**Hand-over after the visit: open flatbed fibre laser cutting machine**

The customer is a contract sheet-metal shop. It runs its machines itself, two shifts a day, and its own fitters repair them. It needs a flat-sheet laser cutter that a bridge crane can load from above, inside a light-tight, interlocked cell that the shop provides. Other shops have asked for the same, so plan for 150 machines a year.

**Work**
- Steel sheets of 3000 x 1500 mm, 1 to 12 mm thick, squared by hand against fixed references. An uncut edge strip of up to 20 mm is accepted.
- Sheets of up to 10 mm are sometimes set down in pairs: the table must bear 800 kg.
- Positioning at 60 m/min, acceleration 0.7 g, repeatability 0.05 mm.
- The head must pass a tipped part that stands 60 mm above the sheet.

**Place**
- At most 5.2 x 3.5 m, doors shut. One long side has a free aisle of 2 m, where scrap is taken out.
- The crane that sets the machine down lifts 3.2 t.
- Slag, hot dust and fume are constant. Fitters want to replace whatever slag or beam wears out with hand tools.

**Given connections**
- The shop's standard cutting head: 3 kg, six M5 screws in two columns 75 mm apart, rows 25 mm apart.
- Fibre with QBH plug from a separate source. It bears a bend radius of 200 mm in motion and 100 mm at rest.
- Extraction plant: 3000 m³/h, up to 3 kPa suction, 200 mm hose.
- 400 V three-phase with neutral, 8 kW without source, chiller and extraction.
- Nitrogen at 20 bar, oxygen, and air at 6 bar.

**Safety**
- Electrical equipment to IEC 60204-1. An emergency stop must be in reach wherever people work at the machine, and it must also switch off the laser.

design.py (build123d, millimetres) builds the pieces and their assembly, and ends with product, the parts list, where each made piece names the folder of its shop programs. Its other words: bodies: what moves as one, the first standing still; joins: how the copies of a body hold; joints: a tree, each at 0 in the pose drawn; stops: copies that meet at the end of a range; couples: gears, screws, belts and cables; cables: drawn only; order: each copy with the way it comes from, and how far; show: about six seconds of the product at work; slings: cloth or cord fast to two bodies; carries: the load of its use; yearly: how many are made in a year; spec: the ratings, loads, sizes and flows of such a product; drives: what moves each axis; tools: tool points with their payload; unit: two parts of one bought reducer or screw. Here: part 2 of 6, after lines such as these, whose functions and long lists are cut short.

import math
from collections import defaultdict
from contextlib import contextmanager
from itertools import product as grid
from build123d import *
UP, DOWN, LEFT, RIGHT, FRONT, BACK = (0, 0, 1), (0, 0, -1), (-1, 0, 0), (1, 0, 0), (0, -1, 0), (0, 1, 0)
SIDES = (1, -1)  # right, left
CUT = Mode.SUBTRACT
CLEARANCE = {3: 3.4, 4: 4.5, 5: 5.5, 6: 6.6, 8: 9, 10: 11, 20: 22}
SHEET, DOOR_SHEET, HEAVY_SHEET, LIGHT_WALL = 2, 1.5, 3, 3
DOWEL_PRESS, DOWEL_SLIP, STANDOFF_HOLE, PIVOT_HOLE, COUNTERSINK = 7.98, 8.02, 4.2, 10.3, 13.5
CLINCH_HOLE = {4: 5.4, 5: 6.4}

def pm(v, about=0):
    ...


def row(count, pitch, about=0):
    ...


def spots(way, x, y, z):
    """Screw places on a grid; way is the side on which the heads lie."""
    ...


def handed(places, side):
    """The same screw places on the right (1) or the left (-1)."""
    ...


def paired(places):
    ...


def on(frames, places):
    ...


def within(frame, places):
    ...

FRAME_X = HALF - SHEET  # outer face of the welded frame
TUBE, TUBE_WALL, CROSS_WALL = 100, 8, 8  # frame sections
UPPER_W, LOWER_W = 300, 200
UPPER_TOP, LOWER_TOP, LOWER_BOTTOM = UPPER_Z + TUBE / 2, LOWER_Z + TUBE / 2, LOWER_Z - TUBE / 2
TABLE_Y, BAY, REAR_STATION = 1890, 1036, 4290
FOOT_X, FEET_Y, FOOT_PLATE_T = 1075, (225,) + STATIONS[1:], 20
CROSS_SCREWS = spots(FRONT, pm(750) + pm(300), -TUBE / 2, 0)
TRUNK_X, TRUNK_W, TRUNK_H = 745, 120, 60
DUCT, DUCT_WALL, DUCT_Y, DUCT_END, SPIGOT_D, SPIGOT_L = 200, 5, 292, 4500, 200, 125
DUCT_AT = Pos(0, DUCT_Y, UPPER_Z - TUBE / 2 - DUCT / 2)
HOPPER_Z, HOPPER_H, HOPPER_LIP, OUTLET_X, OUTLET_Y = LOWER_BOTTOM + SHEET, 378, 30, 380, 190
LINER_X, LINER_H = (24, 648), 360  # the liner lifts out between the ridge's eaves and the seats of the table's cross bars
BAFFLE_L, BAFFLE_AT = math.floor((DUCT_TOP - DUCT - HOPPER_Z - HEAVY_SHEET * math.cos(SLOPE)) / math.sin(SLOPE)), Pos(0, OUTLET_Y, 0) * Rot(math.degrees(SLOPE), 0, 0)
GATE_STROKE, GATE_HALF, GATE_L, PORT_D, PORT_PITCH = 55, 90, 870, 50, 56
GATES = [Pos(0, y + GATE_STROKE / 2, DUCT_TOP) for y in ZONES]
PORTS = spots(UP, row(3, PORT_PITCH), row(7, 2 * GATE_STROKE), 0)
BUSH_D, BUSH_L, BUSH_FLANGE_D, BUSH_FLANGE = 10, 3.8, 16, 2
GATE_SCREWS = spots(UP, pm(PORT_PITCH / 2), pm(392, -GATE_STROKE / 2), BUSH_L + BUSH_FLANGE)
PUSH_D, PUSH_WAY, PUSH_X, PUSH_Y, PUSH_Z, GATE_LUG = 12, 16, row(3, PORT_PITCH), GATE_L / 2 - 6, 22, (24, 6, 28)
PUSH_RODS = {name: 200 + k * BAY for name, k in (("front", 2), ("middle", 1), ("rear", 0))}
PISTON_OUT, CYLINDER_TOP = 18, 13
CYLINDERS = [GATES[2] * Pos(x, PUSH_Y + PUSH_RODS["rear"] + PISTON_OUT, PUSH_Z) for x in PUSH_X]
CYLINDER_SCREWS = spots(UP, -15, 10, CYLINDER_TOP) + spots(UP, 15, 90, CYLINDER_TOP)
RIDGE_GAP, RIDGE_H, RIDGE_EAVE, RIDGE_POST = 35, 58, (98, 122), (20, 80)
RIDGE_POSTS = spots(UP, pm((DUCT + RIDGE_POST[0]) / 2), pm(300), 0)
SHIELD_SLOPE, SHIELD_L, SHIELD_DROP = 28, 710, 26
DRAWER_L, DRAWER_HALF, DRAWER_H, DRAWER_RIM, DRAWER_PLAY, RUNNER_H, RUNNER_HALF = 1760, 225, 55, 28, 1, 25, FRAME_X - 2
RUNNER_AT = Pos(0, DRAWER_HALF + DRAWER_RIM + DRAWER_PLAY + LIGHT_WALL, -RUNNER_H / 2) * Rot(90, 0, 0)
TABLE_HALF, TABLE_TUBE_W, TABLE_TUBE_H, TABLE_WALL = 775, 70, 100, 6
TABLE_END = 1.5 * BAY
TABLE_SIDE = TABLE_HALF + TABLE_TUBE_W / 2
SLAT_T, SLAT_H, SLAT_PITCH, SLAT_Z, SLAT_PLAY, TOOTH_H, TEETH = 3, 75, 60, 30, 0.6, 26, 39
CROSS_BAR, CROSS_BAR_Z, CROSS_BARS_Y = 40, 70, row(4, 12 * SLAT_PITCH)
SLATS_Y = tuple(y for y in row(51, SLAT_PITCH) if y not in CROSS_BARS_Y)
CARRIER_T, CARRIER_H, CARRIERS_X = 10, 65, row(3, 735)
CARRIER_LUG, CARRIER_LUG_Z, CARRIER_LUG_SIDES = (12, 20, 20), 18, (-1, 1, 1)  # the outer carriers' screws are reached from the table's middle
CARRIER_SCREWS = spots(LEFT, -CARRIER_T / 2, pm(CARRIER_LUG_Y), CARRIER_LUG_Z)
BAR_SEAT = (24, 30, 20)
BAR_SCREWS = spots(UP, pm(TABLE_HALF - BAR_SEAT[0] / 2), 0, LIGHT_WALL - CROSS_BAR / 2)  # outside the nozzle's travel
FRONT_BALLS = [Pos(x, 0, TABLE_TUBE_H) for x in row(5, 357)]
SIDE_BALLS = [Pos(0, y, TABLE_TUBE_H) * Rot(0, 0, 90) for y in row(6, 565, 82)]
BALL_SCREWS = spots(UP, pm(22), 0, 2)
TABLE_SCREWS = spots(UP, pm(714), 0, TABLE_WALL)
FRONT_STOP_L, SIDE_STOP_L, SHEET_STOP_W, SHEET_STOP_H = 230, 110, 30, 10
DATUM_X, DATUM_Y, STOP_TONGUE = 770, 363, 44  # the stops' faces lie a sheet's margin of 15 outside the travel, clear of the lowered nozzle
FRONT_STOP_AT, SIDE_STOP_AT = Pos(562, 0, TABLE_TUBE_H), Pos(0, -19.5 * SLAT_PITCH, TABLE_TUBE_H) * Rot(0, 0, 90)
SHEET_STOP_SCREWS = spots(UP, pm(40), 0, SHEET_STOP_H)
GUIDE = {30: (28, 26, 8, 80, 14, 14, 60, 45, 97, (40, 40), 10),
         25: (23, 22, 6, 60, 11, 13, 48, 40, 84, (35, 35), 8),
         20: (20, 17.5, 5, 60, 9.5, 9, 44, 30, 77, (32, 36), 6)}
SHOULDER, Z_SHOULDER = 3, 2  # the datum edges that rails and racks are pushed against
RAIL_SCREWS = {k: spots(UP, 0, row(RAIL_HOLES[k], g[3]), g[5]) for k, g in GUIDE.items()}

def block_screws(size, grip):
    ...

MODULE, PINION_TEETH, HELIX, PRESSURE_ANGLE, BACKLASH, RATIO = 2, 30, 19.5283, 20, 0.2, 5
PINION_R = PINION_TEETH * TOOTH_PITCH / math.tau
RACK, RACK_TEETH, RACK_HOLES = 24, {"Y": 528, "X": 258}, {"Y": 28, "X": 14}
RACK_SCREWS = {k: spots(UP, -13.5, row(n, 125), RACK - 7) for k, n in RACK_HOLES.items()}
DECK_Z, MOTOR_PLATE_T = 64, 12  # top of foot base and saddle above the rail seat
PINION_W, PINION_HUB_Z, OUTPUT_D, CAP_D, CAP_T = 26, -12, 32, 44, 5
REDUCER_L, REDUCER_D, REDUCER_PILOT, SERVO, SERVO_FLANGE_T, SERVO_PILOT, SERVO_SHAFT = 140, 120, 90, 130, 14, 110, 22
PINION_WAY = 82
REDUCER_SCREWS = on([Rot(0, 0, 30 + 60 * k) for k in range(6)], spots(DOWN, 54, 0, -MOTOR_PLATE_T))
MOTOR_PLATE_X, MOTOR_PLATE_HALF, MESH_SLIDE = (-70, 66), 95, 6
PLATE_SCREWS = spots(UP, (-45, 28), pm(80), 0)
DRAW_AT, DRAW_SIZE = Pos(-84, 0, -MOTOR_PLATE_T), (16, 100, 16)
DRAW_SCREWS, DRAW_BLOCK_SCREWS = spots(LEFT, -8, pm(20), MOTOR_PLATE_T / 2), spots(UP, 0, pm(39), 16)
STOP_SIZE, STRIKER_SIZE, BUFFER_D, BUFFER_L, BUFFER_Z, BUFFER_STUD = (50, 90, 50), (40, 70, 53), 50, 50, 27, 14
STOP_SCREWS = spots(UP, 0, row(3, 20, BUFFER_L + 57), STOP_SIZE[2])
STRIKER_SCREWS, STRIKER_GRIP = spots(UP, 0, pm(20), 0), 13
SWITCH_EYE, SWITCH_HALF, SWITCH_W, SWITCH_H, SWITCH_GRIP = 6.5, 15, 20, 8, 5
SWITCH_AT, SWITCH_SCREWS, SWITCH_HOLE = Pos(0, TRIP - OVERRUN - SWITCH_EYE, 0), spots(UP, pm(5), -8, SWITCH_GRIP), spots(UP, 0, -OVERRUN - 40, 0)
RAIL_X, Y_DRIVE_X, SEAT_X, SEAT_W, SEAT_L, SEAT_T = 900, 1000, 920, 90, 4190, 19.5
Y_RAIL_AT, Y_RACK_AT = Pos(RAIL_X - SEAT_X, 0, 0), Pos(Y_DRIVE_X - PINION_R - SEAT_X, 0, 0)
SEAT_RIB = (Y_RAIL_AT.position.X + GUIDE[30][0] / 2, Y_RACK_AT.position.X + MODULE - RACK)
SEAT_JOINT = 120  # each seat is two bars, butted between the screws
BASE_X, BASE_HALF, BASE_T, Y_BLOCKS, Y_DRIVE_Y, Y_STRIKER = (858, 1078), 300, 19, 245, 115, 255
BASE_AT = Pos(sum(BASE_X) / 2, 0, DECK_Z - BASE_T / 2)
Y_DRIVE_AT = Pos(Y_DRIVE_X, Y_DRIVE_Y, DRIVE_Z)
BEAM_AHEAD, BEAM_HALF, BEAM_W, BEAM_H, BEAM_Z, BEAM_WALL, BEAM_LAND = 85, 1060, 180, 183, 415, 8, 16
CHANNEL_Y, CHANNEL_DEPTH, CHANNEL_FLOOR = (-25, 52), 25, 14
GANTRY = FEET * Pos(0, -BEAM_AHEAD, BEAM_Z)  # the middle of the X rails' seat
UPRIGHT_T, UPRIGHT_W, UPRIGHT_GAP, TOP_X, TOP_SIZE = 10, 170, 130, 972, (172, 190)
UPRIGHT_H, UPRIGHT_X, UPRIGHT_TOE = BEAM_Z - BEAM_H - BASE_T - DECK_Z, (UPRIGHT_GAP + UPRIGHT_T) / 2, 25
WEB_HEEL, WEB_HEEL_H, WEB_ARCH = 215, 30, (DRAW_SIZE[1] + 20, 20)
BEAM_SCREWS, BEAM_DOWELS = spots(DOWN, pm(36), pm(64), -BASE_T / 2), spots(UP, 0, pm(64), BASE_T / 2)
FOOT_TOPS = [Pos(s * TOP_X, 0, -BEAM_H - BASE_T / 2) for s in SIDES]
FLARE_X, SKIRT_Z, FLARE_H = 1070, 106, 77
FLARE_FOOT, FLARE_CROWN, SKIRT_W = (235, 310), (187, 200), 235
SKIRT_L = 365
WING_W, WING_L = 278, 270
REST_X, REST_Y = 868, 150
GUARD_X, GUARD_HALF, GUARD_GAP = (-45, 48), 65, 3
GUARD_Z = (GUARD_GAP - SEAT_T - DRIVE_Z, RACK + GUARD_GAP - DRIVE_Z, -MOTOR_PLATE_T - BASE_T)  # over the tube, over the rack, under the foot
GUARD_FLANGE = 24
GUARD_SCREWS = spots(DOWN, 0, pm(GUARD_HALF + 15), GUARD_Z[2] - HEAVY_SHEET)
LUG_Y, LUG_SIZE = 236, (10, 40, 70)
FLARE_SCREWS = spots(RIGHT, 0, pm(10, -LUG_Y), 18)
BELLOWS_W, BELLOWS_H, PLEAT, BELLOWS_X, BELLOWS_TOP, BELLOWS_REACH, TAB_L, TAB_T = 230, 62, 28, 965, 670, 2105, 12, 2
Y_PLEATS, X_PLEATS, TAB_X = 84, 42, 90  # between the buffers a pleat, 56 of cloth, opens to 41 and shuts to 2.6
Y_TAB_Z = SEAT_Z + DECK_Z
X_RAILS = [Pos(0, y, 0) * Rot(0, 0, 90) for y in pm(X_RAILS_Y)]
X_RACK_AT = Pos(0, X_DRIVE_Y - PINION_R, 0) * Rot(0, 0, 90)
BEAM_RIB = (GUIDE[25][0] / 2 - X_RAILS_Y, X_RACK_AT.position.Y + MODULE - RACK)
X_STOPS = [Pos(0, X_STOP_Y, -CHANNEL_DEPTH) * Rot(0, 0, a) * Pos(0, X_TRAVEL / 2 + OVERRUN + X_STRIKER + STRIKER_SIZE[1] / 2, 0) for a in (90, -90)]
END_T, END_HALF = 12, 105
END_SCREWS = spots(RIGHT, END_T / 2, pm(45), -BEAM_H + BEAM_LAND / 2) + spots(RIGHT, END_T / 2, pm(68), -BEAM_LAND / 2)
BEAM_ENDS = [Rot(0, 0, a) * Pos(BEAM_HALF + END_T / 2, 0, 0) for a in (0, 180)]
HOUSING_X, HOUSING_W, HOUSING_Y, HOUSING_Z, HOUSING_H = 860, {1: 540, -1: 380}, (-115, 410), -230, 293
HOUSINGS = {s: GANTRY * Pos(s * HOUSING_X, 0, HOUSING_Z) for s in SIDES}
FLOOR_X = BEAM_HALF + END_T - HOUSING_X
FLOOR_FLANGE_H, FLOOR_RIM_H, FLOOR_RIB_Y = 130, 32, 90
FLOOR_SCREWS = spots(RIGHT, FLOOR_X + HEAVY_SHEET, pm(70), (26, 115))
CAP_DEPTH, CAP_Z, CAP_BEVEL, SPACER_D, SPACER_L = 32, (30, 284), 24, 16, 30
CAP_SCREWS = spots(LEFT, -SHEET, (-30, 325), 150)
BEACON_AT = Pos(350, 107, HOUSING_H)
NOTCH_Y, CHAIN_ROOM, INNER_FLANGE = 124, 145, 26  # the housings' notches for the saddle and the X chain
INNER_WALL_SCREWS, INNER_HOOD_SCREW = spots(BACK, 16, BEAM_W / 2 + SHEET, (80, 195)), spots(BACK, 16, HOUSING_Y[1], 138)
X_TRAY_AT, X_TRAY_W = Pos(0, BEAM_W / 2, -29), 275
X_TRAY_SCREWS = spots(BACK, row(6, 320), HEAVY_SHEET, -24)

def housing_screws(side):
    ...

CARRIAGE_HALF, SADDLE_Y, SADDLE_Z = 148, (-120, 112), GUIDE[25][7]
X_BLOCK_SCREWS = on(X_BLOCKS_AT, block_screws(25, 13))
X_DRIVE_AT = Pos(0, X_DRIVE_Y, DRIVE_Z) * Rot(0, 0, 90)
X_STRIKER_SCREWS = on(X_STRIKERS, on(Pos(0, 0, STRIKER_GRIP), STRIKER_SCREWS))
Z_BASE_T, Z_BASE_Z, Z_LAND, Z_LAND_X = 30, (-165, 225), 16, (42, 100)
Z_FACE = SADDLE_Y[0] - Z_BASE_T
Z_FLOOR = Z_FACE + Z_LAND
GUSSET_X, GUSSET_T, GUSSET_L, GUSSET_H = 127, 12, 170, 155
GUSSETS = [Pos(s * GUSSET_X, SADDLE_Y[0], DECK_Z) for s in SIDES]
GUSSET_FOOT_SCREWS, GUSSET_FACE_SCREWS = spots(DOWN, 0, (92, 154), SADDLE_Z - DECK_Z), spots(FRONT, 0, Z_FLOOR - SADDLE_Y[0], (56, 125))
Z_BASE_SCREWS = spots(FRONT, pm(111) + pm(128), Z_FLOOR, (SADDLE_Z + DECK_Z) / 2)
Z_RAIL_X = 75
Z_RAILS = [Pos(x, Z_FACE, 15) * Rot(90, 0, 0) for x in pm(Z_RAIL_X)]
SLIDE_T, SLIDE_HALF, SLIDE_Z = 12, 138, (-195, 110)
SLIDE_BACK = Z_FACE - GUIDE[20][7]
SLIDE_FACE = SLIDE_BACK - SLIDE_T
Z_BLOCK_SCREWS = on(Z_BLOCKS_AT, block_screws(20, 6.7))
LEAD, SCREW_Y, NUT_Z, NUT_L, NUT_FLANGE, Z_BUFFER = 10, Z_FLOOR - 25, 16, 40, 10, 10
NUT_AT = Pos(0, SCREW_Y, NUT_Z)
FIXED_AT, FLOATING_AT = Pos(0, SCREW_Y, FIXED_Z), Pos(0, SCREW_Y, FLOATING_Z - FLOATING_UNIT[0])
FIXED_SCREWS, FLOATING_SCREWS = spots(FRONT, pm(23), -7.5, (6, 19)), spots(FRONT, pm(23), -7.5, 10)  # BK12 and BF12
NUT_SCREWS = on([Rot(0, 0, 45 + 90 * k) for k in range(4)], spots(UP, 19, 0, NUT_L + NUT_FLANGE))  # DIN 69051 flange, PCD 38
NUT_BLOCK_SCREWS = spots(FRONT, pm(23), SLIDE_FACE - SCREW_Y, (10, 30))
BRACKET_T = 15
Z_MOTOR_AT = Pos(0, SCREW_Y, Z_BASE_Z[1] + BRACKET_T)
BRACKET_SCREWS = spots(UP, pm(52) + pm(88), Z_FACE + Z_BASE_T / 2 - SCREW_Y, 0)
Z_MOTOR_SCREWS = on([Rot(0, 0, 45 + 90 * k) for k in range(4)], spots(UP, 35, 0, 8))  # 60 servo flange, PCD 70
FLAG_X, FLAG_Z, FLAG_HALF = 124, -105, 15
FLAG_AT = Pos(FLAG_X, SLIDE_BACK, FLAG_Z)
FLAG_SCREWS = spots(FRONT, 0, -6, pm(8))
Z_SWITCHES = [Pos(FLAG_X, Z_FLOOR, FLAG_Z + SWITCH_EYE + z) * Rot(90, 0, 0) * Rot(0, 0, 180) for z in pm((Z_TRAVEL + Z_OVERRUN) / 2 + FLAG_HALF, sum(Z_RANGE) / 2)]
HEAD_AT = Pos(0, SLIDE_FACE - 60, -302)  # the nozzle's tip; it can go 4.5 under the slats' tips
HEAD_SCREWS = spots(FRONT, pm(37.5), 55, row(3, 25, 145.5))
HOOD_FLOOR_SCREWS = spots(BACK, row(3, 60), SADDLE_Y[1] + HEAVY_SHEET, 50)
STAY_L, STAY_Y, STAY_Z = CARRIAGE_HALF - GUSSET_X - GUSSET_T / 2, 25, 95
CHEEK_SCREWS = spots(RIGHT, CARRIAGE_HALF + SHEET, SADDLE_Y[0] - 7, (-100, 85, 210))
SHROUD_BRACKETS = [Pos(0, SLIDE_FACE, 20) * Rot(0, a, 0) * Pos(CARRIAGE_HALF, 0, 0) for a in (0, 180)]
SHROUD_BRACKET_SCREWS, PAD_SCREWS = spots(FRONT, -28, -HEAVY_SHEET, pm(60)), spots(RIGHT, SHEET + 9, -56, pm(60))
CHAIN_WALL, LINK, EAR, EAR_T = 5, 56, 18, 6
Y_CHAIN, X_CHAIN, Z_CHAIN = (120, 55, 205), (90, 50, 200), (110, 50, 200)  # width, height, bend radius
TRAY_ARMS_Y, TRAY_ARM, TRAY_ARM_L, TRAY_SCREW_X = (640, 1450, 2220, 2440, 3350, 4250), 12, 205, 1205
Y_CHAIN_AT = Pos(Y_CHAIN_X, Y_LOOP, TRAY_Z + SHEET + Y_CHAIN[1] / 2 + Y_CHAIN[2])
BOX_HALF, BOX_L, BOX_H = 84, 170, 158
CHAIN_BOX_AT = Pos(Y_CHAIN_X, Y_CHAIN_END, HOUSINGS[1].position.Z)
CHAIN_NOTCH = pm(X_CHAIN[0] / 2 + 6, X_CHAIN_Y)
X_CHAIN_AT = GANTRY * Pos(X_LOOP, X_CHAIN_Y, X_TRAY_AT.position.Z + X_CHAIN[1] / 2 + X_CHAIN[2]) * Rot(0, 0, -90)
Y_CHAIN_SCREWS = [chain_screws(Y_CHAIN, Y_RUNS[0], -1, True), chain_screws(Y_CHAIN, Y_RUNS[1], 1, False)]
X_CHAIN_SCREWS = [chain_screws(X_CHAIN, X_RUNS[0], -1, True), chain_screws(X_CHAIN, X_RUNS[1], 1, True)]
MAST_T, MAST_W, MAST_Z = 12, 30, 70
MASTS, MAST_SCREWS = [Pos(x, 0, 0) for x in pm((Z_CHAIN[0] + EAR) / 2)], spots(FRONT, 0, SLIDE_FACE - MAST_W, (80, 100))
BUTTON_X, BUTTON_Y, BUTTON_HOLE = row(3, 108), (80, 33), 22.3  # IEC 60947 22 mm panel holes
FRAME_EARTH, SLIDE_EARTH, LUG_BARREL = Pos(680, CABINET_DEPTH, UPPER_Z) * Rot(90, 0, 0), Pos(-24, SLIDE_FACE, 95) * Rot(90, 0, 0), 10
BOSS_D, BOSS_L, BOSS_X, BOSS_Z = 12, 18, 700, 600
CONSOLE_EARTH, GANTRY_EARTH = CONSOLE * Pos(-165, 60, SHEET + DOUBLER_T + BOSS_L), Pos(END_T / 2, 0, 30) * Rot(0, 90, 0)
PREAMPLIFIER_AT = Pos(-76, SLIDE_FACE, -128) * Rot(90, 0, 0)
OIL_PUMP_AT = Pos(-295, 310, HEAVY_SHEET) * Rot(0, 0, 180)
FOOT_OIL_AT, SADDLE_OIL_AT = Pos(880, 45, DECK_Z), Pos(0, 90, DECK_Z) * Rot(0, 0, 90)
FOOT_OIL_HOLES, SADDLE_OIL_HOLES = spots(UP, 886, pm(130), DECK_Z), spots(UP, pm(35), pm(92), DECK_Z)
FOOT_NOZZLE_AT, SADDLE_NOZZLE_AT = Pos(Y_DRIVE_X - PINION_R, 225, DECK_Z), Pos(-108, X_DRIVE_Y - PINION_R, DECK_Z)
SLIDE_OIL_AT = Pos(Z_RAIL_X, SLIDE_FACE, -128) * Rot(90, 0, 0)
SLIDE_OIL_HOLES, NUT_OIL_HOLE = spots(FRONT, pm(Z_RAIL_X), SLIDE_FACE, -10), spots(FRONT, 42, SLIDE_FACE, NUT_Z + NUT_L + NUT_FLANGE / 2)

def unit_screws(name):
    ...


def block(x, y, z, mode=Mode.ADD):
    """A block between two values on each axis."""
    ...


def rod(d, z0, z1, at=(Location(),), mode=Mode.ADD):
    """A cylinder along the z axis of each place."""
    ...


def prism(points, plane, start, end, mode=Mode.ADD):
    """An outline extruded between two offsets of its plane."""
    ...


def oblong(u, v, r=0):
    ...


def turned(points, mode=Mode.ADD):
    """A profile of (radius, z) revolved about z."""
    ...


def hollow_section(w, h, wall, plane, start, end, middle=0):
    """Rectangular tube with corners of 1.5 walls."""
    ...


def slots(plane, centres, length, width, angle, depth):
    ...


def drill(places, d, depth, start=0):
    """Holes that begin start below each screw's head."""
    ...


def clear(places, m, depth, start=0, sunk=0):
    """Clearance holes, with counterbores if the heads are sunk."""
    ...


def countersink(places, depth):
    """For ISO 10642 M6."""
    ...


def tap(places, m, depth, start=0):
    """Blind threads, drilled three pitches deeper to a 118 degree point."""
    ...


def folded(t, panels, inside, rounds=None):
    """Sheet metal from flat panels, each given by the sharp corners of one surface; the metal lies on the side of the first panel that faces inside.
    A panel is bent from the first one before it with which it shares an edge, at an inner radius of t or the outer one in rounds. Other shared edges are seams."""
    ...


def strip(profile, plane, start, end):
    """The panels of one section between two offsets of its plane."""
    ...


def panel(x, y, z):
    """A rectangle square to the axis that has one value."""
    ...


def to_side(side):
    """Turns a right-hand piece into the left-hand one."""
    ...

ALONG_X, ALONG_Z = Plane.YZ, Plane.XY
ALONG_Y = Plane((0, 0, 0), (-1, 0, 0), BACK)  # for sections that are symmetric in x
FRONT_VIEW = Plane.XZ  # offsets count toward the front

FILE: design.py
def make_lower_cross_tube():
    with BuildPart() as piece:
        hollow_section(TUBE, TUBE, CROSS_WALL, ALONG_X, *pm(FRAME_X - LOWER_W))
        drill(CROSS_SCREWS, 8, CROSS_WALL)
        drill(spots(UP, pm(TRUNK_X), 0, TUBE / 2), 5, CROSS_WALL)
    return piece.part


def make_foot_plate():
    with BuildPart() as piece:
        prism(oblong(pm(40), pm(45), 5), ALONG_Z, -FOOT_PLATE_T, 0)
        drill([Location()], 20, FOOT_PLATE_T)
    return piece.part


def rail_seat(start, end):
    """Milled and drilled on the welded bed; the rib between rail and rack is the datum of both."""
    here = lambda places: [p for p in places if start < p.position.Y < end]
    with BuildPart() as piece:
        block(pm(SEAT_W / 2), (start, end), (-SEAT_T, 0))
        block(SEAT_RIB, (start, end), (0, SHOULDER))
        drill(here(on(Y_RAIL_AT, RAIL_SCREWS[30])), 8, SEAT_T, GUIDE[30][5])
        drill(here(on(Y_RACK_AT, RACK_SCREWS["Y"])), 6, SEAT_T, RACK - 7)
    return piece.part


def make_rail_seat_long():
    return rail_seat(-SEAT_L / 2, SEAT_JOINT)


def make_rail_seat_short():
    return rail_seat(SEAT_JOINT, SEAT_L / 2)


def make_bellows_anchor():
    with BuildPart() as piece:
        block(pm(BELLOWS_W / 2 - 5), pm(TAB_L / 2), (UPPER_TOP - Y_TAB_Z, 0))
        tap(spots(UP, pm(TAB_X), 0, 0), 4, 10)
    return piece.part


def make_tray_arm():
    with BuildPart() as piece:
        prism([(0, 0), (0, -80), (TRAY_ARM_L, -16, 4), (TRAY_ARM_L, 0, 2)], FRONT_VIEW, *pm(TRAY_ARM / 2))
        tap(spots(UP, TRAY_SCREW_X - FRAME_X, 0, 0), 5, 12)
    return piece.part


def make_hopper():
    """Three slopes that lead slag to the drawer; the duct closes the fourth side."""
    x, y, top = FRAME_X - UPPER_W - DUCT / 2, (BAY - TUBE) / 2, (HOPPER_H, HOPPER_H + HOPPER_LIP)
    with BuildPart() as piece:
        folded(HEAVY_SHEET, [[(OUTLET_X, -OUTLET_Y, 0), (OUTLET_X, OUTLET_Y, 0), (x, y, HOPPER_H), (x, -y, HOPPER_H)],
                             *([(0, s * OUTLET_Y, 0), (OUTLET_X, s * OUTLET_Y, 0), (x, s * y, HOPPER_H), (0, s * y, HOPPER_H)] for s in SIDES),
                             panel(x, pm(y - 60), top), *(panel((0, x - 60), s * y, top) for s in SIDES)], UP)
    return piece.part


def make_hopper_liner():
    """A loose wear sheet that lies on the hopper's three slopes."""
    (near, far), top = LINER_X, LINER_H
    knee = HOPPER_H * (far - OUTLET_X) / (FRAME_X - UPPER_W - DUCT / 2 - OUTLET_X)
    across = lambda z: OUTLET_Y + ((BAY - TUBE) / 2 - OUTLET_Y) * z / HOPPER_H
    with BuildPart() as piece:
        folded(HEAVY_SHEET, [[(OUTLET_X, -OUTLET_Y, 0), (OUTLET_X, OUTLET_Y, 0), (far, across(knee), knee), (far, -across(knee), knee)],
                             *([(near, s * OUTLET_Y, 0), (OUTLET_X, s * OUTLET_Y, 0), (far, s * across(knee), knee), (far, s * across(top), top), (near, s * across(top), top)] for s in SIDES)], UP)
    return piece.part


def make_hopper_baffle():
    """Closes the gap between two hoppers, up to the duct."""
    with BuildPart() as piece:
        block(pm(DUCT / 2), (0, BAFFLE_L), (0, HEAVY_SHEET))
    return piece.part


def make_exhaust_duct():
    with BuildPart() as piece:
        hollow_section(DUCT, DUCT, DUCT_WALL, ALONG_Y, 0, DUCT_END - DUCT_Y)
        drill(within(DUCT_AT, on(GATES, PORTS)), PORT_D, DUCT_WALL)
        drill(within(DUCT_AT, on(GATES, GATE_SCREWS)), 5, DUCT_WALL, BUSH_L + BUSH_FLANGE)
        drill(within(DUCT_AT, on(CYLINDERS, CYLINDER_SCREWS)), 4, DUCT_WALL, PUSH_Z + CYLINDER_TOP)
    return piece.part


def make_duct_cap():
    with BuildPart() as piece:
        prism(oblong(pm(DUCT / 2 - 1), pm(DUCT / 2 - 1), 5), ALONG_Y, 0, HEAVY_SHEET)
    return piece.part


def make_duct_outlet():
    with BuildPart() as piece:
        prism(oblong(pm(DUCT / 2 + 4), pm(DUCT / 2 + 4), 5), ALONG_Y, 0, HEAVY_SHEET)
        drill(spots(FRONT, 0, 0, 0), SPIGOT_D - 12, HEAVY_SHEET)
    return piece.part


def make_exhaust_spigot():
    with BuildPart() as piece:
        rod(SPIGOT_D, 0, SPIGOT_L)
        rod(SPIGOT_D - 2 * HEAVY_SHEET, 0, SPIGOT_L, mode=CUT)
    return piece.part


def make_duct_ridge():
    """A screwed-on roof over gate and rods that sheds slag and takes the spent beam; the fume goes in under its eaves."""
    knee, edge = RIDGE_EAVE
    with BuildPart() as piece:
        folded(HEAVY_SHEET, strip([(-edge, 0), (-knee, 0), (0, RIDGE_H), (knee, 0), (edge, 0)], ALONG_Y, *pm((BAY - TUBE) / 2 - 10)), UP)
        clear(RIDGE_POSTS, 6, HEAVY_SHEET, -HEAVY_SHEET)
    return piece.part


def make_ridge_post():
    with BuildPart() as piece:
        block(pm(RIDGE_POST[0] / 2), pm(RIDGE_POST[0] / 2), (-RIDGE_POST[1], 0))
        tap([Location()], 6, 12)
    return piece.part


def make_tube_shield():
    """A wear cap that sits astride a cross tube, between two slat carriers."""
    slope, corner, y = math.radians(SHIELD_SLOPE), 1.5 * CROSS_WALL, TUBE / 2 + 2
    peak = corner / math.cos(slope) - corner + (TUBE / 2 - corner) * math.tan(slope)
    eave = peak - y * math.tan(slope)
    with BuildPart() as piece:
        folded(HEAVY_SHEET, strip([(-y, -SHIELD_DROP), (-y, eave), (0, peak), (y, eave), (y, -SHIELD_DROP)], ALONG_X, *pm(SHIELD_L / 2)), FRONT)
    return piece.part


def make_damper_gate():
    with BuildPart() as piece:
        prism(oblong(pm(GATE_HALF), pm(GATE_L / 2), 4), ALONG_Z, 0, HEAVY_SHEET)
        drill(PORTS, PORT_D, HEAVY_SHEET, -HEAVY_SHEET)
        slots(ALONG_Z, [(p.position.X, p.position.Y + GATE_STROKE / 2) for p in GATE_SCREWS], GATE_STROKE + BUSH_D, BUSH_D + 0.8, 90, HEAVY_SHEET)
    return piece.part


def make_gate_lug():
    """Drawn about the end of its push rod."""
    w, t, h = GATE_LUG
    low = HEAVY_SHEET - PUSH_Z
    with BuildPart() as piece:
        prism([(-w / 2, low), (w / 2, low), (w / 2, low + h, 4), (-w / 2, low + h, 4)], FRONT_VIEW, 0, t)
        clear(spots(BACK, 0, 0, 0), 6, t)
    return piece.part


def push_rod(length):
    with BuildPart() as piece:
        rod(PUSH_D, 0, length, spots(BACK, 0, 0, 0))
        tap(spots(FRONT, 0, 0, 0) + spots(BACK, 0, length, 0), 6, 16)
    return piece.part


def make_push_rod_front():
    return push_rod(PUSH_RODS["front"])


def make_push_rod_middle():
    return push_rod(PUSH_RODS["middle"])


def make_push_rod_rear():
    return push_rod(PUSH_RODS["rear"])


def make_flanged_bush():
    """Door pivot and gate guide."""
    top = BUSH_FLANGE + BUSH_L
    with BuildPart() as piece:
        turned([(2.75, 0), (BUSH_FLANGE_D / 2, 0), (BUSH_FLANGE_D / 2, BUSH_FLANGE), (BUSH_D / 2, BUSH_FLANGE), (BUSH_D / 2, top - 0.4), (BUSH_D / 2 - 0.4, top), (2.75, top)])
    return piece.part


def make_drawer_runner():
    with BuildPart() as piece:
        block(pm(RUNNER_HALF), pm(RUNNER_H / 2), (0, RUNNER_H))
        block(pm(RUNNER_HALF), pm(RUNNER_H / 2 - LIGHT_WALL), (LIGHT_WALL, RUNNER_H), CUT)
    return piece.part


def make_drawer_cover():
    """Lies on the runners and shuts the drawer off from the room, round the hopper's outlet and behind its end."""
    x, y = (LOWER_W - FRAME_X - 4, DRAWER_L - FRAME_X + DRAWER_PLAY + SHEET), RUNNER_AT.position.Y
    outlet = pm(DUCT / 2 + OUTLET_X - 2), pm(OUTLET_Y - 2)
    with BuildPart() as piece:
        folded(SHEET, [panel(x, pm(y - 6), SHEET), panel(x[1], pm(y - RUNNER_H - 0.5), (-45, SHEET))], DOWN)
        prism(oblong(*outlet), ALONG_Z, 0, SHEET, CUT)
        drill(spots(UP, *outlet, SHEET), 8, SHEET)  # room for the ends of the hopper's bends
    return piece.part


def make_scrap_drawer():
    x, z = (0, DRAWER_L), (-DRAWER_H, 0)
    with BuildPart() as piece:
        folded(SHEET, [panel(x, pm(DRAWER_HALF), z[0]), *(panel(x, s * DRAWER_HALF, (z[0], -SHEET)) for s in SIDES), panel(x[1], pm(DRAWER_HALF), (z[0], -5)),
                       *(panel((0, x[1] - 5), (s * DRAWER_HALF, s * (DRAWER_HALF + DRAWER_RIM)), -SHEET) for s in SIDES)], UP)
    return piece.part


def make_drawer_front():
    with BuildPart() as piece:
        folded(SHEET, [panel(-SHEET, pm(DRAWER_HALF + 40), (-DRAWER_H, 60)), panel((-32, -SHEET), pm(120), 60)], RIGHT)
    return piece.part


# ================================================================ slat table
def table_side(stop):
    with BuildPart() as piece:
        hollow_section(TABLE_TUBE_W, TABLE_TUBE_H, TABLE_WALL, ALONG_Y, *pm(TABLE_END + TABLE_TUBE_W / 2), TABLE_TUBE_H / 2)
        drill(on(SIDE_BALLS, BALL_SCREWS), 4, TABLE_WALL, 2)
        if stop:
            drill(on(SIDE_STOP_AT, SHEET_STOP_SCREWS), 6, TABLE_WALL, SHEET_STOP_H)
    return piece.part


def make_table_side_right():
    return table_side(True)


def make_table_side_left():
    return table_side(False)


def make_table_rear():
    with BuildPart() as piece:
        hollow_section(TABLE_TUBE_W, TABLE_TUBE_H, TABLE_WALL, ALONG_X, *pm(TABLE_HALF), TABLE_TUBE_H / 2)
        clear(TABLE_SCREWS, 8, TABLE_WALL)
        drill(TABLE_SCREWS, 18, TABLE_WALL, TABLE_WALL - TABLE_TUBE_H)  # for the key
    return piece.part


def make_table_front():
    with BuildPart() as piece:
        add(make_table_rear())
        drill(on(FRONT_BALLS, BALL_SCREWS), 4, TABLE_WALL, 2)
        drill(on(FRONT_STOP_AT, SHEET_STOP_SCREWS), 6, TABLE_WALL, SHEET_STOP_H)
    return piece.part


def make_table_cross_bar():
    with BuildPart() as piece:
        hollow_section(CROSS_BAR, CROSS_BAR, LIGHT_WALL, ALONG_X, *pm(TABLE_HALF - 1))
        clear(BAR_SCREWS, 6, LIGHT_WALL)
        drill(BAR_SCREWS, 14, LIGHT_WALL, LIGHT_WALL - CROSS_BAR)  # for the key
    return piece.part


def make_slat_carrier():
    with BuildPart() as piece:
        with BuildSketch(ALONG_X):
            Rectangle(2 * TABLE_END - TABLE_TUBE_W - 2, CARRIER_H, align=(Align.CENTER, Align.MIN))
            with Locations(*[(y, SLAT_Z) for y in SLATS_Y]):
                Rectangle(SLAT_T + SLAT_PLAY, CARRIER_H, align=(Align.CENTER, Align.MIN), mode=CUT)
            with Locations(*[(y, CROSS_BAR_Z) for y in CROSS_BARS_Y]):
                Rectangle(CROSS_BAR + 0.4, CROSS_BAR, mode=CUT)
        extrude(amount=CARRIER_T / 2, both=True)
        clear(CARRIER_SCREWS, 6, CARRIER_T)
    return piece.part


def make_carrier_lug():
    """Holds one end of a slat carrier."""
    x, y, z = CARRIER_LUG
    with BuildPart() as piece:
        block(pm(x / 2), pm(y / 2), pm(z / 2))
        drill(spots(RIGHT, x / 2, 0, 0), 6, x)
    return piece.part


def make_bar_seat():
    """Holds one end of a table cross bar."""
    x, y, z = BAR_SEAT
    with BuildPart() as piece:
        block(pm(x / 2), pm(y / 2), (-z, 0))
        tap([Location()], 6, 12)
    return piece.part


def make_slat():
    half = TABLE_HALF - 3
    pitch = 2 * half / TEETH
    saw = [p for x in row(TEETH, pitch) for p in ((x - pitch / 2, SLAT_H - TOOTH_H), (x - 1, SLAT_H), (x + 1, SLAT_H))]
    with BuildPart() as piece:
        prism([(-half, 0), *saw, (half, SLAT_H - TOOTH_H), (half, 0)], FRONT_VIEW, *pm(SLAT_T / 2))
    return piece.part


def make_front_sheet_stop():
    """Its face stands between the ball transfers and the slats."""
    with BuildPart() as piece:
        prism(oblong(pm(FRONT_STOP_L / 2), (-SHEET_STOP_W / 2, DATUM_Y - TABLE_Y + TABLE_END), 3), ALONG_Z, 0, SHEET_STOP_H)
        countersink(SHEET_STOP_SCREWS, SHEET_STOP_H)
    return piece.part


def make_side_sheet_stop():
    """Its tongue reaches in between two slats."""
    half = [(SIDE_STOP_L / 2, -SHEET_STOP_W / 2, 3), (SIDE_STOP_L / 2, SHEET_STOP_W / 2, 3), (STOP_TONGUE / 2, SHEET_STOP_W / 2, 6), (STOP_TONGUE / 2, TABLE_SIDE - DATUM_X, 3)]
    with BuildPart() as piece:
        prism(half + [(-x, y, r) for x, y, r in half[::-1]], ALONG_Z, 0, SHEET_STOP_H)
        countersink(SHEET_STOP_SCREWS, SHEET_STOP_H)
    return piece.part


# ================================================================ pieces that the three rack drives share
def make_motor_plate():
    with BuildPart() as piece:
        prism(oblong(MOTOR_PLATE_X, pm(MOTOR_PLATE_HALF), 8), ALONG_Z, -MOTOR_PLATE_T, 0)
        drill([Location()], REDUCER_PILOT, MOTOR_PLATE_T)
        chamfer(piece.edges().filter_by(GeomType.CIRCLE).group_by(Axis.Z)[-1].sort_by(SortBy.RADIUS)[-1], 0.5)
        slots(ALONG_Z, [(p.position.X, p.position.Y) for p in PLATE_SCREWS], CLEARANCE[8] + MESH_SLIDE, CLEARANCE[8], 0, MOTOR_PLATE_T)
        countersink(REDUCER_SCREWS, MOTOR_PLATE_T)
        tap(on(DRAW_AT, DRAW_SCREWS), 6, 12, MOTOR_PLATE_X[0] - DRAW_AT.position.X + DRAW_SIZE[0] / 2)
    return piece.part


def make_draw_block():
    """Its two screws draw the pinion into mesh."""
    with BuildPart() as piece:
        block(pm(DRAW_SIZE[0] / 2), pm(DRAW_SIZE[1] / 2), (0, DRAW_SIZE[2]))
        clear(DRAW_SCREWS + DRAW_BLOCK_SCREWS, 6, DRAW_SIZE[0])
    return piece.part


def make_pinion_cap():
    with BuildPart() as piece:
        turned([(CLEARANCE[8] / 2, 0), (CAP_D / 2, 0), (CAP_D / 2, CAP_T - 1), (CAP_D / 2 - 1, CAP_T), (CLEARANCE[8] / 2, CAP_T)])
    return piece.part


def make_stop_block():
    with BuildPart() as piece:
        block(pm(STOP_SIZE[0] / 2), (BUFFER_L, BUFFER_L + STOP_SIZE[1]), (0, STOP_SIZE[2]))
        clear(STOP_SCREWS, 8, STOP_SIZE[2])
        tap(spots(FRONT, 0, BUFFER_L, BUFFER_Z), 10, BUFFER_STUD + 3)
    return piece.part


def make_striker():
    """Covers the limit switch from its trip point to the end of the buffer's stroke."""
    with BuildPart() as piece:
        block(pm(STRIKER_SIZE[0] / 2), pm(STRIKER_SIZE[1] / 2), (-STRIKER_SIZE[2], 0))
        tap(STRIKER_SCREWS, 10, 20)
    return piece.part


def drive_seat(drive, depth):
    """The pinion's way and the threads for motor plate and draw block."""
    drill([drive * Pos(2, 0, 0)], PINION_WAY, depth, MOTOR_PLATE_T)
    drill(on(drive, PLATE_SCREWS), 8, depth, MOTOR_PLATE_T)
    drill(on(drive * DRAW_AT, DRAW_BLOCK_SCREWS), 6, depth, DRAW_SIZE[2])


# ================================================================ gantry
def foot_base(side):
    """Its underside, the seat of the guide blocks, is ground after welding"""
    with BuildPart() as piece:
        prism(oblong(pm((BASE_X[1] - BASE_X[0]) / 2), pm(BASE_HALF), 5), ALONG_Z, *pm(BASE_T / 2))
        drive_seat(BASE_AT.inverse() * Y_DRIVE_AT, BASE_T)
        clear(within(BASE_AT, on([Pos(RAIL_X, y, 0) for y in pm(Y_BLOCKS)], block_screws(30, BASE_T))), 8, BASE_T)
        clear(within(BASE_AT, on([Pos(Y_DRIVE_X, y, DECK_Z) for y in pm(Y_STRIKER)], STRIKER_SCREWS)), 10, BASE_T)
        drill(within(BASE_AT, spots(UP, pm(TAB_X, BELLOWS_X), pm(BASE_HALF - TAB_L / 2), DECK_Z)), 4, BASE_T)
        drill(within(BASE_AT, on(Pos(TOP_X, -BEAM_AHEAD, DECK_Z - BASE_T / 2), BEAM_SCREWS)), 22, BASE_T)  # for the beam screws and their key
        drill(within(BASE_AT, on(FOOT_OIL_AT, unit_screws("Oil metering block"))), 4, BASE_T, 2)
        clear(within(BASE_AT, FOOT_OIL_HOLES), 5, BASE_T)
        drill(within(BASE_AT, [FOOT_NOZZLE_AT]), 8, BASE_T)
        drill(within(BASE_AT, on(Y_DRIVE_AT, GUARD_SCREWS)), 5, BASE_T, HEAVY_SHEET)
        to_side(side)
    return piece.part


def make_foot_base_right():
    return foot_base(1)


def make_foot_base_left():
    return foot_base(-1)


def make_foot_upright():
    with BuildPart() as piece:
        prism([(-UPRIGHT_W / 2 - UPRIGHT_TOE, 0), (UPRIGHT_W / 2, 0), (UPRIGHT_W / 2, UPRIGHT_H), (-UPRIGHT_W / 2, UPRIGHT_H)], ALONG_X, *pm(UPRIGHT_T / 2))
    return piece.part


def make_foot_web():
    """The foot's inner wall. It runs on to the rear guide block, so that the beam cannot rock, and arches over the draw screws"""
    heel, (near, far), h = BEAM_AHEAD + WEB_HEEL, pm(WEB_ARCH[0] / 2, BEAM_AHEAD + Y_DRIVE_Y), WEB_ARCH[1]
    with BuildPart() as piece:
        prism([(-UPRIGHT_W / 2 - UPRIGHT_TOE, 0), (heel, 0), (heel, WEB_HEEL_H), (UPRIGHT_W / 2, UPRIGHT_H), (-UPRIGHT_W / 2, UPRIGHT_H)], ALONG_X, *pm(UPRIGHT_T / 2))
        prism([(near, 0), (far, 0), (far, h, 8), (near, h, 8)], ALONG_X, *pm(UPRIGHT_T / 2), CUT)
    return piece.part


def make_foot_rib():
    with BuildPart() as piece:
        block(pm(UPRIGHT_GAP / 2), pm(UPRIGHT_T / 2), (0, UPRIGHT_H))
        chamfer(piece.edges().filter_by(Axis.Y), 12)
    return piece.part


def make_pinion_guard():
    """Three sides round the pinion, stepped over the rack and screwed under the foot"""
    (inner, outer), (low, over, top), tips = GUARD_X, GUARD_Z, math.ceil(MODULE + GUARD_GAP - PINION_R)
    top -= HEAVY_SHEET
    with BuildPart() as piece:
        folded(HEAVY_SHEET, [panel(outer, pm(GUARD_HALF), (low, top)),
                             *([(outer, y, low), (outer, y, top), (inner, y, top), (inner, y, over), (tips, y, over), (tips, y, low)] for y in pm(GUARD_HALF)),
                             *(panel(pm(25), (s * GUARD_HALF, s * (GUARD_HALF + GUARD_FLANGE)), top) for s in SIDES)], LEFT)
        clear(GUARD_SCREWS, 5, HEAVY_SHEET)
    return piece.part


def make_guard_strip():
    with BuildPart() as piece:
        block((GUARD_X[0] - HEAVY_SHEET, GUARD_X[0]), pm(GUARD_HALF), GUARD_Z[1:])
    return piece.part


def make_rest_post():
    """Carries the inner side of a foot cover"""
    with BuildPart() as piece:
        rod(SPACER_D, 0, SKIRT_Z - DECK_Z)
    return piece.part


def make_foot_top():
    """Its dowel holes are reamed apart from the beam's: a press fit here, a slip fit there"""
    with BuildPart() as piece:
        prism(oblong(pm(TOP_SIZE[0] / 2), pm(TOP_SIZE[1] / 2), 5), ALONG_Z, *pm(BASE_T / 2))
        clear(BEAM_SCREWS, 10, BASE_T)
        drill(BEAM_DOWELS, DOWEL_PRESS, BASE_T)
    return piece.part


def make_beam():
    """Extruded with four cells, lands for rails and rack, and a channel for the pinion."""
    y, inner, rib, middle = BEAM_W / 2, BEAM_W / 2 - BEAM_WALL, BEAM_WALL / 2, -100
    near, far, floor = CHANNEL_Y[0] - BEAM_WALL / 2, CHANNEL_Y[1] + BEAM_WALL, -CHANNEL_DEPTH - CHANNEL_FLOOR
    cells = [[(-inner, -BEAM_LAND), (near - 16, -BEAM_LAND), (near - 4, floor), (-rib, floor), (-rib, middle + rib), (-inner, middle + rib)],
             [(inner, -BEAM_LAND), (far, -BEAM_LAND), (far, floor), (rib, floor), (rib, middle + rib), (inner, middle + rib)],
             *([(s * inner, middle - rib), (s * rib, middle - rib), (s * rib, BEAM_WALL - BEAM_H), (s * 24, BEAM_WALL - BEAM_H), (s * 36, BEAM_LAND - BEAM_H), (s * inner, BEAM_LAND - BEAM_H)] for s in SIDES)]
    with BuildPart() as piece:
        prism([(-y, 0), (CHANNEL_Y[0], 0), (CHANNEL_Y[0], -CHANNEL_DEPTH, 2), (CHANNEL_Y[1], -CHANNEL_DEPTH, 2), (CHANNEL_Y[1], 0), (y, 0), (y, -BEAM_H, 4), (-y, -BEAM_H, 4)], ALONG_X, *pm(BEAM_HALF))
        block(pm(BEAM_HALF), BEAM_RIB, (0, SHOULDER))
        for cell in cells:
            prism([(*p, 4) for p in cell], ALONG_X, *pm(BEAM_HALF), CUT)
        drill(on(X_RAILS, RAIL_SCREWS[25]), 6, BEAM_LAND, GUIDE[25][5])
        tap(on(X_RACK_AT, RACK_SCREWS["X"]), 6, 15, RACK - 7)
        drill(on(X_STOPS, STOP_SCREWS), 8, CHANNEL_FLOOR, STOP_SIZE[2])
        drill(on(X_STOPS, on(SWITCH_AT, SWITCH_SCREWS)), 3, CHANNEL_FLOOR, SWITCH_GRIP)
        drill(on(X_STOPS, SWITCH_HOLE), 12, CHANNEL_FLOOR)
        drill(on(FOOT_TOPS, BEAM_SCREWS), 10, BEAM_LAND, BASE_T)
        drill(on(FOOT_TOPS, BEAM_DOWELS), DOWEL_SLIP, BEAM_LAND, -BEAM_LAND)
        tap(on(BEAM_ENDS, END_SCREWS), 6, 15, END_T)
        drill(on(X_TRAY_AT, X_TRAY_SCREWS), 5, BEAM_WALL, HEAVY_SHEET)
        drill(paired(on(Pos(HOUSING_X, 0, HOUSING_Z), INNER_WALL_SCREWS)), 5, BEAM_WALL, SHEET)
    return piece.part


def make_beam_end_plate():
    with BuildPart() as piece:
        prism(oblong(pm(END_HALF), (HOUSING_Z + 6, DECK_Z), 4), ALONG_X, *pm(END_T / 2))
        clear(END_SCREWS, 6, END_T)
        drill(within(BEAM_ENDS[0], on(Pos(HOUSING_X, 0, HOUSING_Z), FLOOR_SCREWS)), 6, END_T, HEAVY_SHEET)
        drill(spots(RIGHT, END_T / 2, pm(40), -64), 40, END_T)  # cable ways
        tap(spots(UP, 0, pm(TAB_X), DECK_Z), 4, 10)
        drill([GANTRY_EARTH], 5, END_T)
    return piece.part


def make_foot_skirt():
    """A flat apron over the bellows' end, with a wing over the table's edge; turned over, it serves all four corners."""
    inner, front, tip = 4 - FLARE_FOOT[0], 4 - FLARE_FOOT[1], REST_X + SPACER_D / 2 - FLARE_X
    tongue = [(inner, 110 - REST_Y), (tip, 40 - REST_Y, 10), (tip, -40 - REST_Y, 10), (inner, -110 - REST_Y)]
    with BuildPart() as piece:
        prism([(13, -SKIRT_L, 4), (-SKIRT_W, -SKIRT_L, 10), (-SKIRT_W, SKIRT_W - WING_W - WING_L, 10), (-WING_W, -WING_L, 10), (-WING_W, -0.5), (inner, -0.5), *tongue, (inner, front, 2), (13, front)], ALONG_Z, *pm(SHEET / 2))
    return piece.part


def foot_flare(side):
    """Half of the flared foot cover, with a window in its sloping end."""
    (x0, y0), (x1, y1), low = FLARE_FOOT, FLARE_CROWN, SHEET + 1.7
    slope = Plane((-x1 / 2 - 8, -(y0 + y1) / 2, (low + FLARE_H) / 2), RIGHT, (0, low - FLARE_H, y0 - y1))
    with BuildPart() as piece:
        folded(SHEET, [[(0, -y0, low), (-x0, -y0, low), (-x1, -y1, FLARE_H), (0, -y1, FLARE_H)],
                       [(-x0, -y0, low), (-x0, -0.5, low), (-x1, -0.5, FLARE_H), (-x1, -y1, FLARE_H)],
                       [(0, -y0, low), (0, -0.5, low), (0, -0.5, FLARE_H), (0, -y1, FLARE_H)]], DOWN)
        prism(oblong(pm(50), (-32, 44), 8), slope, -SHEET - 1, 1, CUT)
        clear(FLARE_SCREWS, 5, SHEET)
        to_side(side)
    return piece.part


def make_foot_flare_right():
    return foot_flare(1)


def make_foot_flare_left():
    return foot_flare(-1)

def make_flare_lug():
    with BuildPart() as piece:
        block((-LUG_SIZE[0], 0), pm(LUG_SIZE[1] / 2), (0, LUG_SIZE[2]))
        drill(on(Pos(0, LUG_Y, SKIRT_Z - DECK_Z), FLARE_SCREWS), 5, LUG_SIZE[0])
    return piece.part


def housing_floor(side):
    x, y, z = (FLOOR_X, HOUSING_W[side] - SHEET), (HOUSING_Y[0] + 3, HOUSING_Y[1] - SHEET), (0, FLOOR_RIM_H)
    with BuildPart() as piece:
        folded(HEAVY_SHEET, [panel(x, y, 0), panel(x[0], pm(END_HALF - 5), (0, FLOOR_FLANGE_H)), panel(x[1], y, z), panel(x, y[1], z)], UP)
        clear(FLOOR_SCREWS, 6, HEAVY_SHEET)
        rod(14, 0, HEAVY_SHEET, within(Pos(HOUSING_X, 0, HOUSING_Z), on(BEAM_ENDS[0], END_SCREWS[:2])), CUT)
        drill(handed(housing_screws(side), side), CLINCH_HOLE[5], HEAVY_SHEET, SHEET)
        if side < 0:
            drill(handed(on(OIL_PUMP_AT, unit_screws("Oil pump")), side), CLINCH_HOLE[4], HEAVY_SHEET, 2)
        else:
            box = (HOUSINGS[1].inverse() * CHAIN_BOX_AT).position
            prism(oblong(pm(BOX_HALF - 12, box.X), (box.Y + 30, box.Y + BOX_L - 12), 10), ALONG_Z, 0, HEAVY_SHEET, CUT)
        to_side(side)
    return piece.part


def make_housing_floor_right():
    return housing_floor(1)


def make_housing_floor_left():
    return housing_floor(-1)


def floor_rib(side):
    """Stands on the housing floor, from its flange to its outer rim"""
    length, h, relief = HOUSING_W[side] - SHEET - FLOOR_X - 2 * HEAVY_SHEET, FLOOR_FLANGE_H - HEAVY_SHEET, 5
    with BuildPart() as piece:
        prism([(relief, 0), (length - relief, 0), (length, relief), (length, FLOOR_RIM_H - HEAVY_SHEET), (12, h), (0, h), (0, relief)], FRONT_VIEW, *pm(HEAVY_SHEET / 2))
    return piece.part


def make_floor_rib_right():
    return floor_rib(1)


def make_floor_rib_left():
    return floor_rib(-1)


def housing_hood(side):
    """Front, top and back, notched where the X bellows runs in."""
    w, (front, back), h = HOUSING_W[side] - SHEET, HOUSING_Y, HOUSING_H
    nx, ny, nz = FLOOR_X + 2, NOTCH_Y, 2 - HOUSING_Z
    with BuildPart() as piece:
        folded(SHEET, [[(nx, front, h), (w, front, h), (w, back, h), (SHEET, back, h), (SHEET, ny, h), (nx, ny, h)],
                       [(0, front, 0), (w, front, 0), (w, front, h), (nx, front, h), (nx, front, nz), (0, front, nz)],
                       panel((SHEET, w), back, (0, h)), panel(0, (front, -BEAM_W / 2 - 2), (0, nz - 2))], DOWN)
        clear(handed(housing_screws(side)[2:], side) + INNER_HOOD_SCREW, 5, SHEET)
        slots(FRONT_VIEW.offset(-back), [(140, z) for z in row(8, 18, 170)], 160, 6, 0, SHEET)  # motor vents
        if side > 0:
            drill([BEACON_AT], BUTTON_HOLE, SHEET)
        else:
            prism(oblong(pm(CHAIN_ROOM), CHAIN_NOTCH, 4), ALONG_Z, h - SHEET, h, CUT)  # for the X chain at the end of its travel
            prism(oblong(pm(55, -OIL_PUMP_AT.position.X), (60, h - 18), 12), FRONT_VIEW, -back, SHEET - back, CUT)  # to read and fill the oil pump
        to_side(side)
    return piece.part


def make_housing_hood_right():
    return housing_hood(1)


def make_housing_hood_left():
    return housing_hood(-1)


def make_housing_outer_wall():
    (front, back), h = HOUSING_Y, HOUSING_H
    with BuildPart() as piece:
        prism([(front, 0), (back, 0), (back, h, 2 * SHEET), (front, h, 2 * SHEET)], ALONG_X, *pm(SHEET / 2))
        clear(on(Pos(SHEET / 2 - HOUSING_W[1], 0, 0), housing_screws(1)[:2]) + on(Pos(SHEET / 2, 0, 0), CAP_SCREWS), 5, SHEET)
    return piece.part


def housing_inner_wall(side):
    """Stays on the beam with the lines, which are laid in from above; the hood lifts off by itself."""
    back, h, y, nz, flange = HOUSING_Y[1] - SHEET, HOUSING_H, BEAM_W / 2, -HOUSING_Z, (0, INNER_FLANGE)
    with BuildPart() as piece:
        folded(SHEET, [[(0, *p) for p in ((y, 0), (back, 0), (back, h), (NOTCH_Y, h), (NOTCH_Y, nz), (y, nz))],
                       panel(flange, y, (nz - BEAM_H + 10, nz - 10)), panel(flange, back, pm(40, INNER_HOOD_SCREW[0].position.Z))], RIGHT)
        prism(oblong((140, 355), (202, 262), 10), ALONG_X, *pm(SHEET), CUT)  # way for cables and X chain
        block(pm(SHEET), CHAIN_NOTCH, (nz, h), CUT)
        clear(INNER_WALL_SCREWS, 5, SHEET)
        drill(INNER_HOOD_SCREW, CLINCH_HOLE[5], SHEET, SHEET)
        to_side(side)
    return piece.part


def make_housing_inner_wall_right():
    return housing_inner_wall(1)


def make_housing_inner_wall_left():
    return housing_inner_wall(-1)


def make_end_cap():
    (z0, z1), d = CAP_Z, CAP_DEPTH
    with BuildPart() as piece:
        folded(SHEET, [panel(d, HOUSING_Y, (z0, z1 - CAP_BEVEL)), panel((0, d), HOUSING_Y, z0),
                       [(d, HOUSING_Y[0], z1 - CAP_BEVEL), (d, HOUSING_Y[1], z1 - CAP_BEVEL), (1.5, HOUSING_Y[1], z1), (1.5, HOUSING_Y[0], z1)],
                       *([(0, y, z0), (d, y, z0), (d, y, z1 - CAP_BEVEL), (0, y, z1 - CAP_BEVEL + CAP_BEVEL * d / (d - 1.5))] for y in HOUSING_Y)], LEFT)
    return piece.part


def make_spacer_post():
    with BuildPart() as piece:
        rod(SPACER_D, -SPACER_L, 0)
        tap([Location()], 5, 12)
    return piece.part


def make_earth_boss():
    with BuildPart() as piece:
        rod(BOSS_D, -BOSS_L, 0)
        tap([Location()], 5, 11)
    return piece.part


def make_cap_strip():
    with BuildPart() as piece:
        prism(oblong(pm(10), pm(104), 6), FRONT_VIEW, 0, 5)
    return piece.part


def make_chain_box():
    z, mouth = (-BOX_H, 0), (CHAIN_BOX_AT.inverse() * Y_CHAIN_AT).position.Z + Y_CHAIN[2]
    with BuildPart() as piece:
        folded(HEAVY_SHEET, [panel(pm(BOX_HALF), 0, z), *(panel(s * BOX_HALF, (0, BOX_L), z) for s in SIDES)], BACK)
        prism(oblong(pm(Y_CHAIN[0] / 2 - CHAIN_WALL), pm(Y_CHAIN[1] / 2 - CHAIN_WALL, mouth), 3), ALONG_Y, 0, HEAVY_SHEET, CUT)
        drill(within(CHAIN_BOX_AT, on(Y_CHAIN_AT, Y_CHAIN_SCREWS[1])), CLINCH_HOLE[5], HEAVY_SHEET, EAR_T)
    return piece.part


def make_chain_box_floor():
    with BuildPart() as piece:
        folded(HEAVY_SHEET, strip([(2 * HEAVY_SHEET, -BOX_H), (BOX_L, -BOX_H), (BOX_L, -1)], ALONG_X, *pm(BOX_HALF - HEAVY_SHEET)), UP)
    return piece.part


def make_beam_tray():
    with BuildPart() as piece:
        folded(HEAVY_SHEET, strip([(0, -60), (0, 0), (X_TRAY_W, 0), (X_TRAY_W, 18)], ALONG_X, *pm(HOUSING_X - 4)), BACK)
        clear(X_TRAY_SCREWS, 5, HEAVY_SHEET)
        drill(within(GANTRY * X_TRAY_AT, on(X_CHAIN_AT, X_CHAIN_SCREWS[0])), CLINCH_HOLE[5], HEAVY_SHEET, EAR_T)
    return piece.part


# ================================================================ carriage and head slide
def make_saddle():
    t = DECK_Z - SADDLE_Z
    with BuildPart() as piece:
        prism(oblong(pm(CARRIAGE_HALF), SADDLE_Y, 2), ALONG_Z, SADDLE_Z, DECK_Z)
        drive_seat(X_DRIVE_AT, t)
        clear(X_BLOCK_SCREWS, 6, t, sunk=11)
        clear(X_STRIKER_SCREWS, 10, STRIKER_GRIP, sunk=t - STRIKER_GRIP)
        clear(on(GUSSETS, GUSSET_FOOT_SCREWS), 6, t)
        drill(spots(UP, pm(CARRIAGE_HALF - TAB_L / 2), pm(TAB_X), DECK_Z), 4, t)
        tap(Z_BASE_SCREWS, 8, 18, Z_BASE_T - Z_LAND)
        tap(HOOD_FLOOR_SCREWS, 6, 11, HEAVY_SHEET)
        tap(on(SADDLE_OIL_AT, unit_screws("Oil metering block")), 4, 8, 2)
        clear(SADDLE_OIL_HOLES, 6, t)
        drill([SADDLE_NOZZLE_AT], 8, t)
    return piece.part


def make_gusset():
    with BuildPart() as piece:
        prism([(0, 0), (GUSSET_L, 0), (GUSSET_L, 24, 6), (30, GUSSET_H, 6), (0, GUSSET_H)], ALONG_X, *pm(GUSSET_T / 2))
        tap(GUSSET_FOOT_SCREWS, 6, 13, DECK_Z - SADDLE_Z)
        tap(GUSSET_FACE_SCREWS, 6, 13, Z_BASE_T - Z_LAND)
        drill(spots(RIGHT, GUSSET_T / 2, STAY_Y, STAY_Z), 5, GUSSET_T)
    return piece.part


def make_z_base():
    """Two raised lands with datum shoulders carry the rails; the ball screw lies between them"""
    web = Z_BASE_T - Z_LAND
    with BuildPart() as piece:
        block(pm(CARRIAGE_HALF), (Z_FLOOR, SADDLE_Y[0]), Z_BASE_Z)
        for s in SIDES:
            block((s * Z_LAND_X[0], s * Z_LAND_X[1]), (Z_FACE, Z_FLOOR), Z_BASE_Z)
            block((s * (Z_RAIL_X + GUIDE[20][0] / 2), s * Z_LAND_X[1]), (Z_FACE - Z_SHOULDER, Z_FACE), Z_BASE_Z)
        tap(on(Z_RAILS, RAIL_SCREWS[20]), 5, 13, GUIDE[20][5])
        clear(Z_BASE_SCREWS, 8, web)
        clear(on(GUSSETS, GUSSET_FACE_SCREWS), 6, web)
        drill(on(FIXED_AT, FIXED_SCREWS) + on(FLOATING_AT, FLOATING_SCREWS), 6, web, 32.5)
        drill(on(Z_SWITCHES, SWITCH_SCREWS), 3, web, SWITCH_GRIP)
        tap(on(Z_MOTOR_AT, BRACKET_SCREWS), 6, 17, BRACKET_T)
        tap(paired(CHEEK_SCREWS), 4, 10, SHEET)
    return piece.part


def make_z_motor_bracket():
    back = SADDLE_Y[0] - SCREW_Y
    with BuildPart() as piece:
        prism([(-100, back, 3), (-100, 8, 3), (-36, -32, 6), (36, -32, 6), (100, 8, 3), (100, back, 3)], ALONG_Z, -BRACKET_T, 0)
        drill([Location()], 50, BRACKET_T)
        chamfer(piece.edges().filter_by(GeomType.CIRCLE).group_by(Axis.Z)[-1].sort_by(SortBy.RADIUS)[-1], 0.5)
        clear(BRACKET_SCREWS, 6, BRACKET_T)
        drill(Z_MOTOR_SCREWS, 5, BRACKET_T, 8)
    return piece.part


def make_z_slide():
    with BuildPart() as piece:
        prism([(-SLIDE_HALF, SLIDE_Z[1], 6), (-SLIDE_HALF, -135, 6), (-60, SLIDE_Z[0], 6), (60, SLIDE_Z[0], 6), (SLIDE_HALF, -135, 6), (SLIDE_HALF, SLIDE_Z[1], 6)], ALONG_Y, SLIDE_FACE, SLIDE_BACK)
        clear(Z_BLOCK_SCREWS + on(FLAG_AT, FLAG_SCREWS), 5, SLIDE_T, sunk=6)
        clear(on(NUT_AT, NUT_BLOCK_SCREWS), 6, SLIDE_T)
        drill(on(HEAD_AT, HEAD_SCREWS), 5, SLIDE_T, 5)
        drill([SLIDE_EARTH], 5, SLIDE_T)
        drill(on(PREAMPLIFIER_AT, unit_screws("Height preamplifier")) + on(SLIDE_OIL_AT, unit_screws("Oil metering block")), 4, SLIDE_T, 2)
        drill(SLIDE_OIL_HOLES, 18, SLIDE_T)
        clear(NUT_OIL_HOLE, 6, SLIDE_T)
        drill(on(MASTS, MAST_SCREWS), 5, SLIDE_T, MAST_W)
        rod(14, 0, Z_FLOOR - SLIDE_FACE, Z_BASE_SCREWS, CUT)  # for the screws that hold the Z unit
        drill(on(SHROUD_BRACKETS, SHROUD_BRACKET_SCREWS), 5, SLIDE_T, HEAVY_SHEET)
    return piece.part


def make_nut_block():
    with BuildPart() as piece:
        block(pm(30), (SLIDE_BACK - SCREW_Y, SLIDE_BACK - SCREW_Y + 40), (0, NUT_L))
        rod(28, 0, NUT_L, mode=CUT)
        chamfer(piece.edges().filter_by(GeomType.CIRCLE).sort_by(Axis.Z)[-1], 0.5)
        tap(NUT_SCREWS, 5, 12, NUT_FLANGE)
        tap(NUT_BLOCK_SCREWS, 6, 15, SLIDE_T)
    return piece.part


def make_z_flag():
    with BuildPart() as piece:
        block(pm(6), (0, Z_FLOOR - SLIDE_BACK - 12), pm(FLAG_HALF))
        tap(FLAG_SCREWS, 5, 8, 6)
    return piece.part
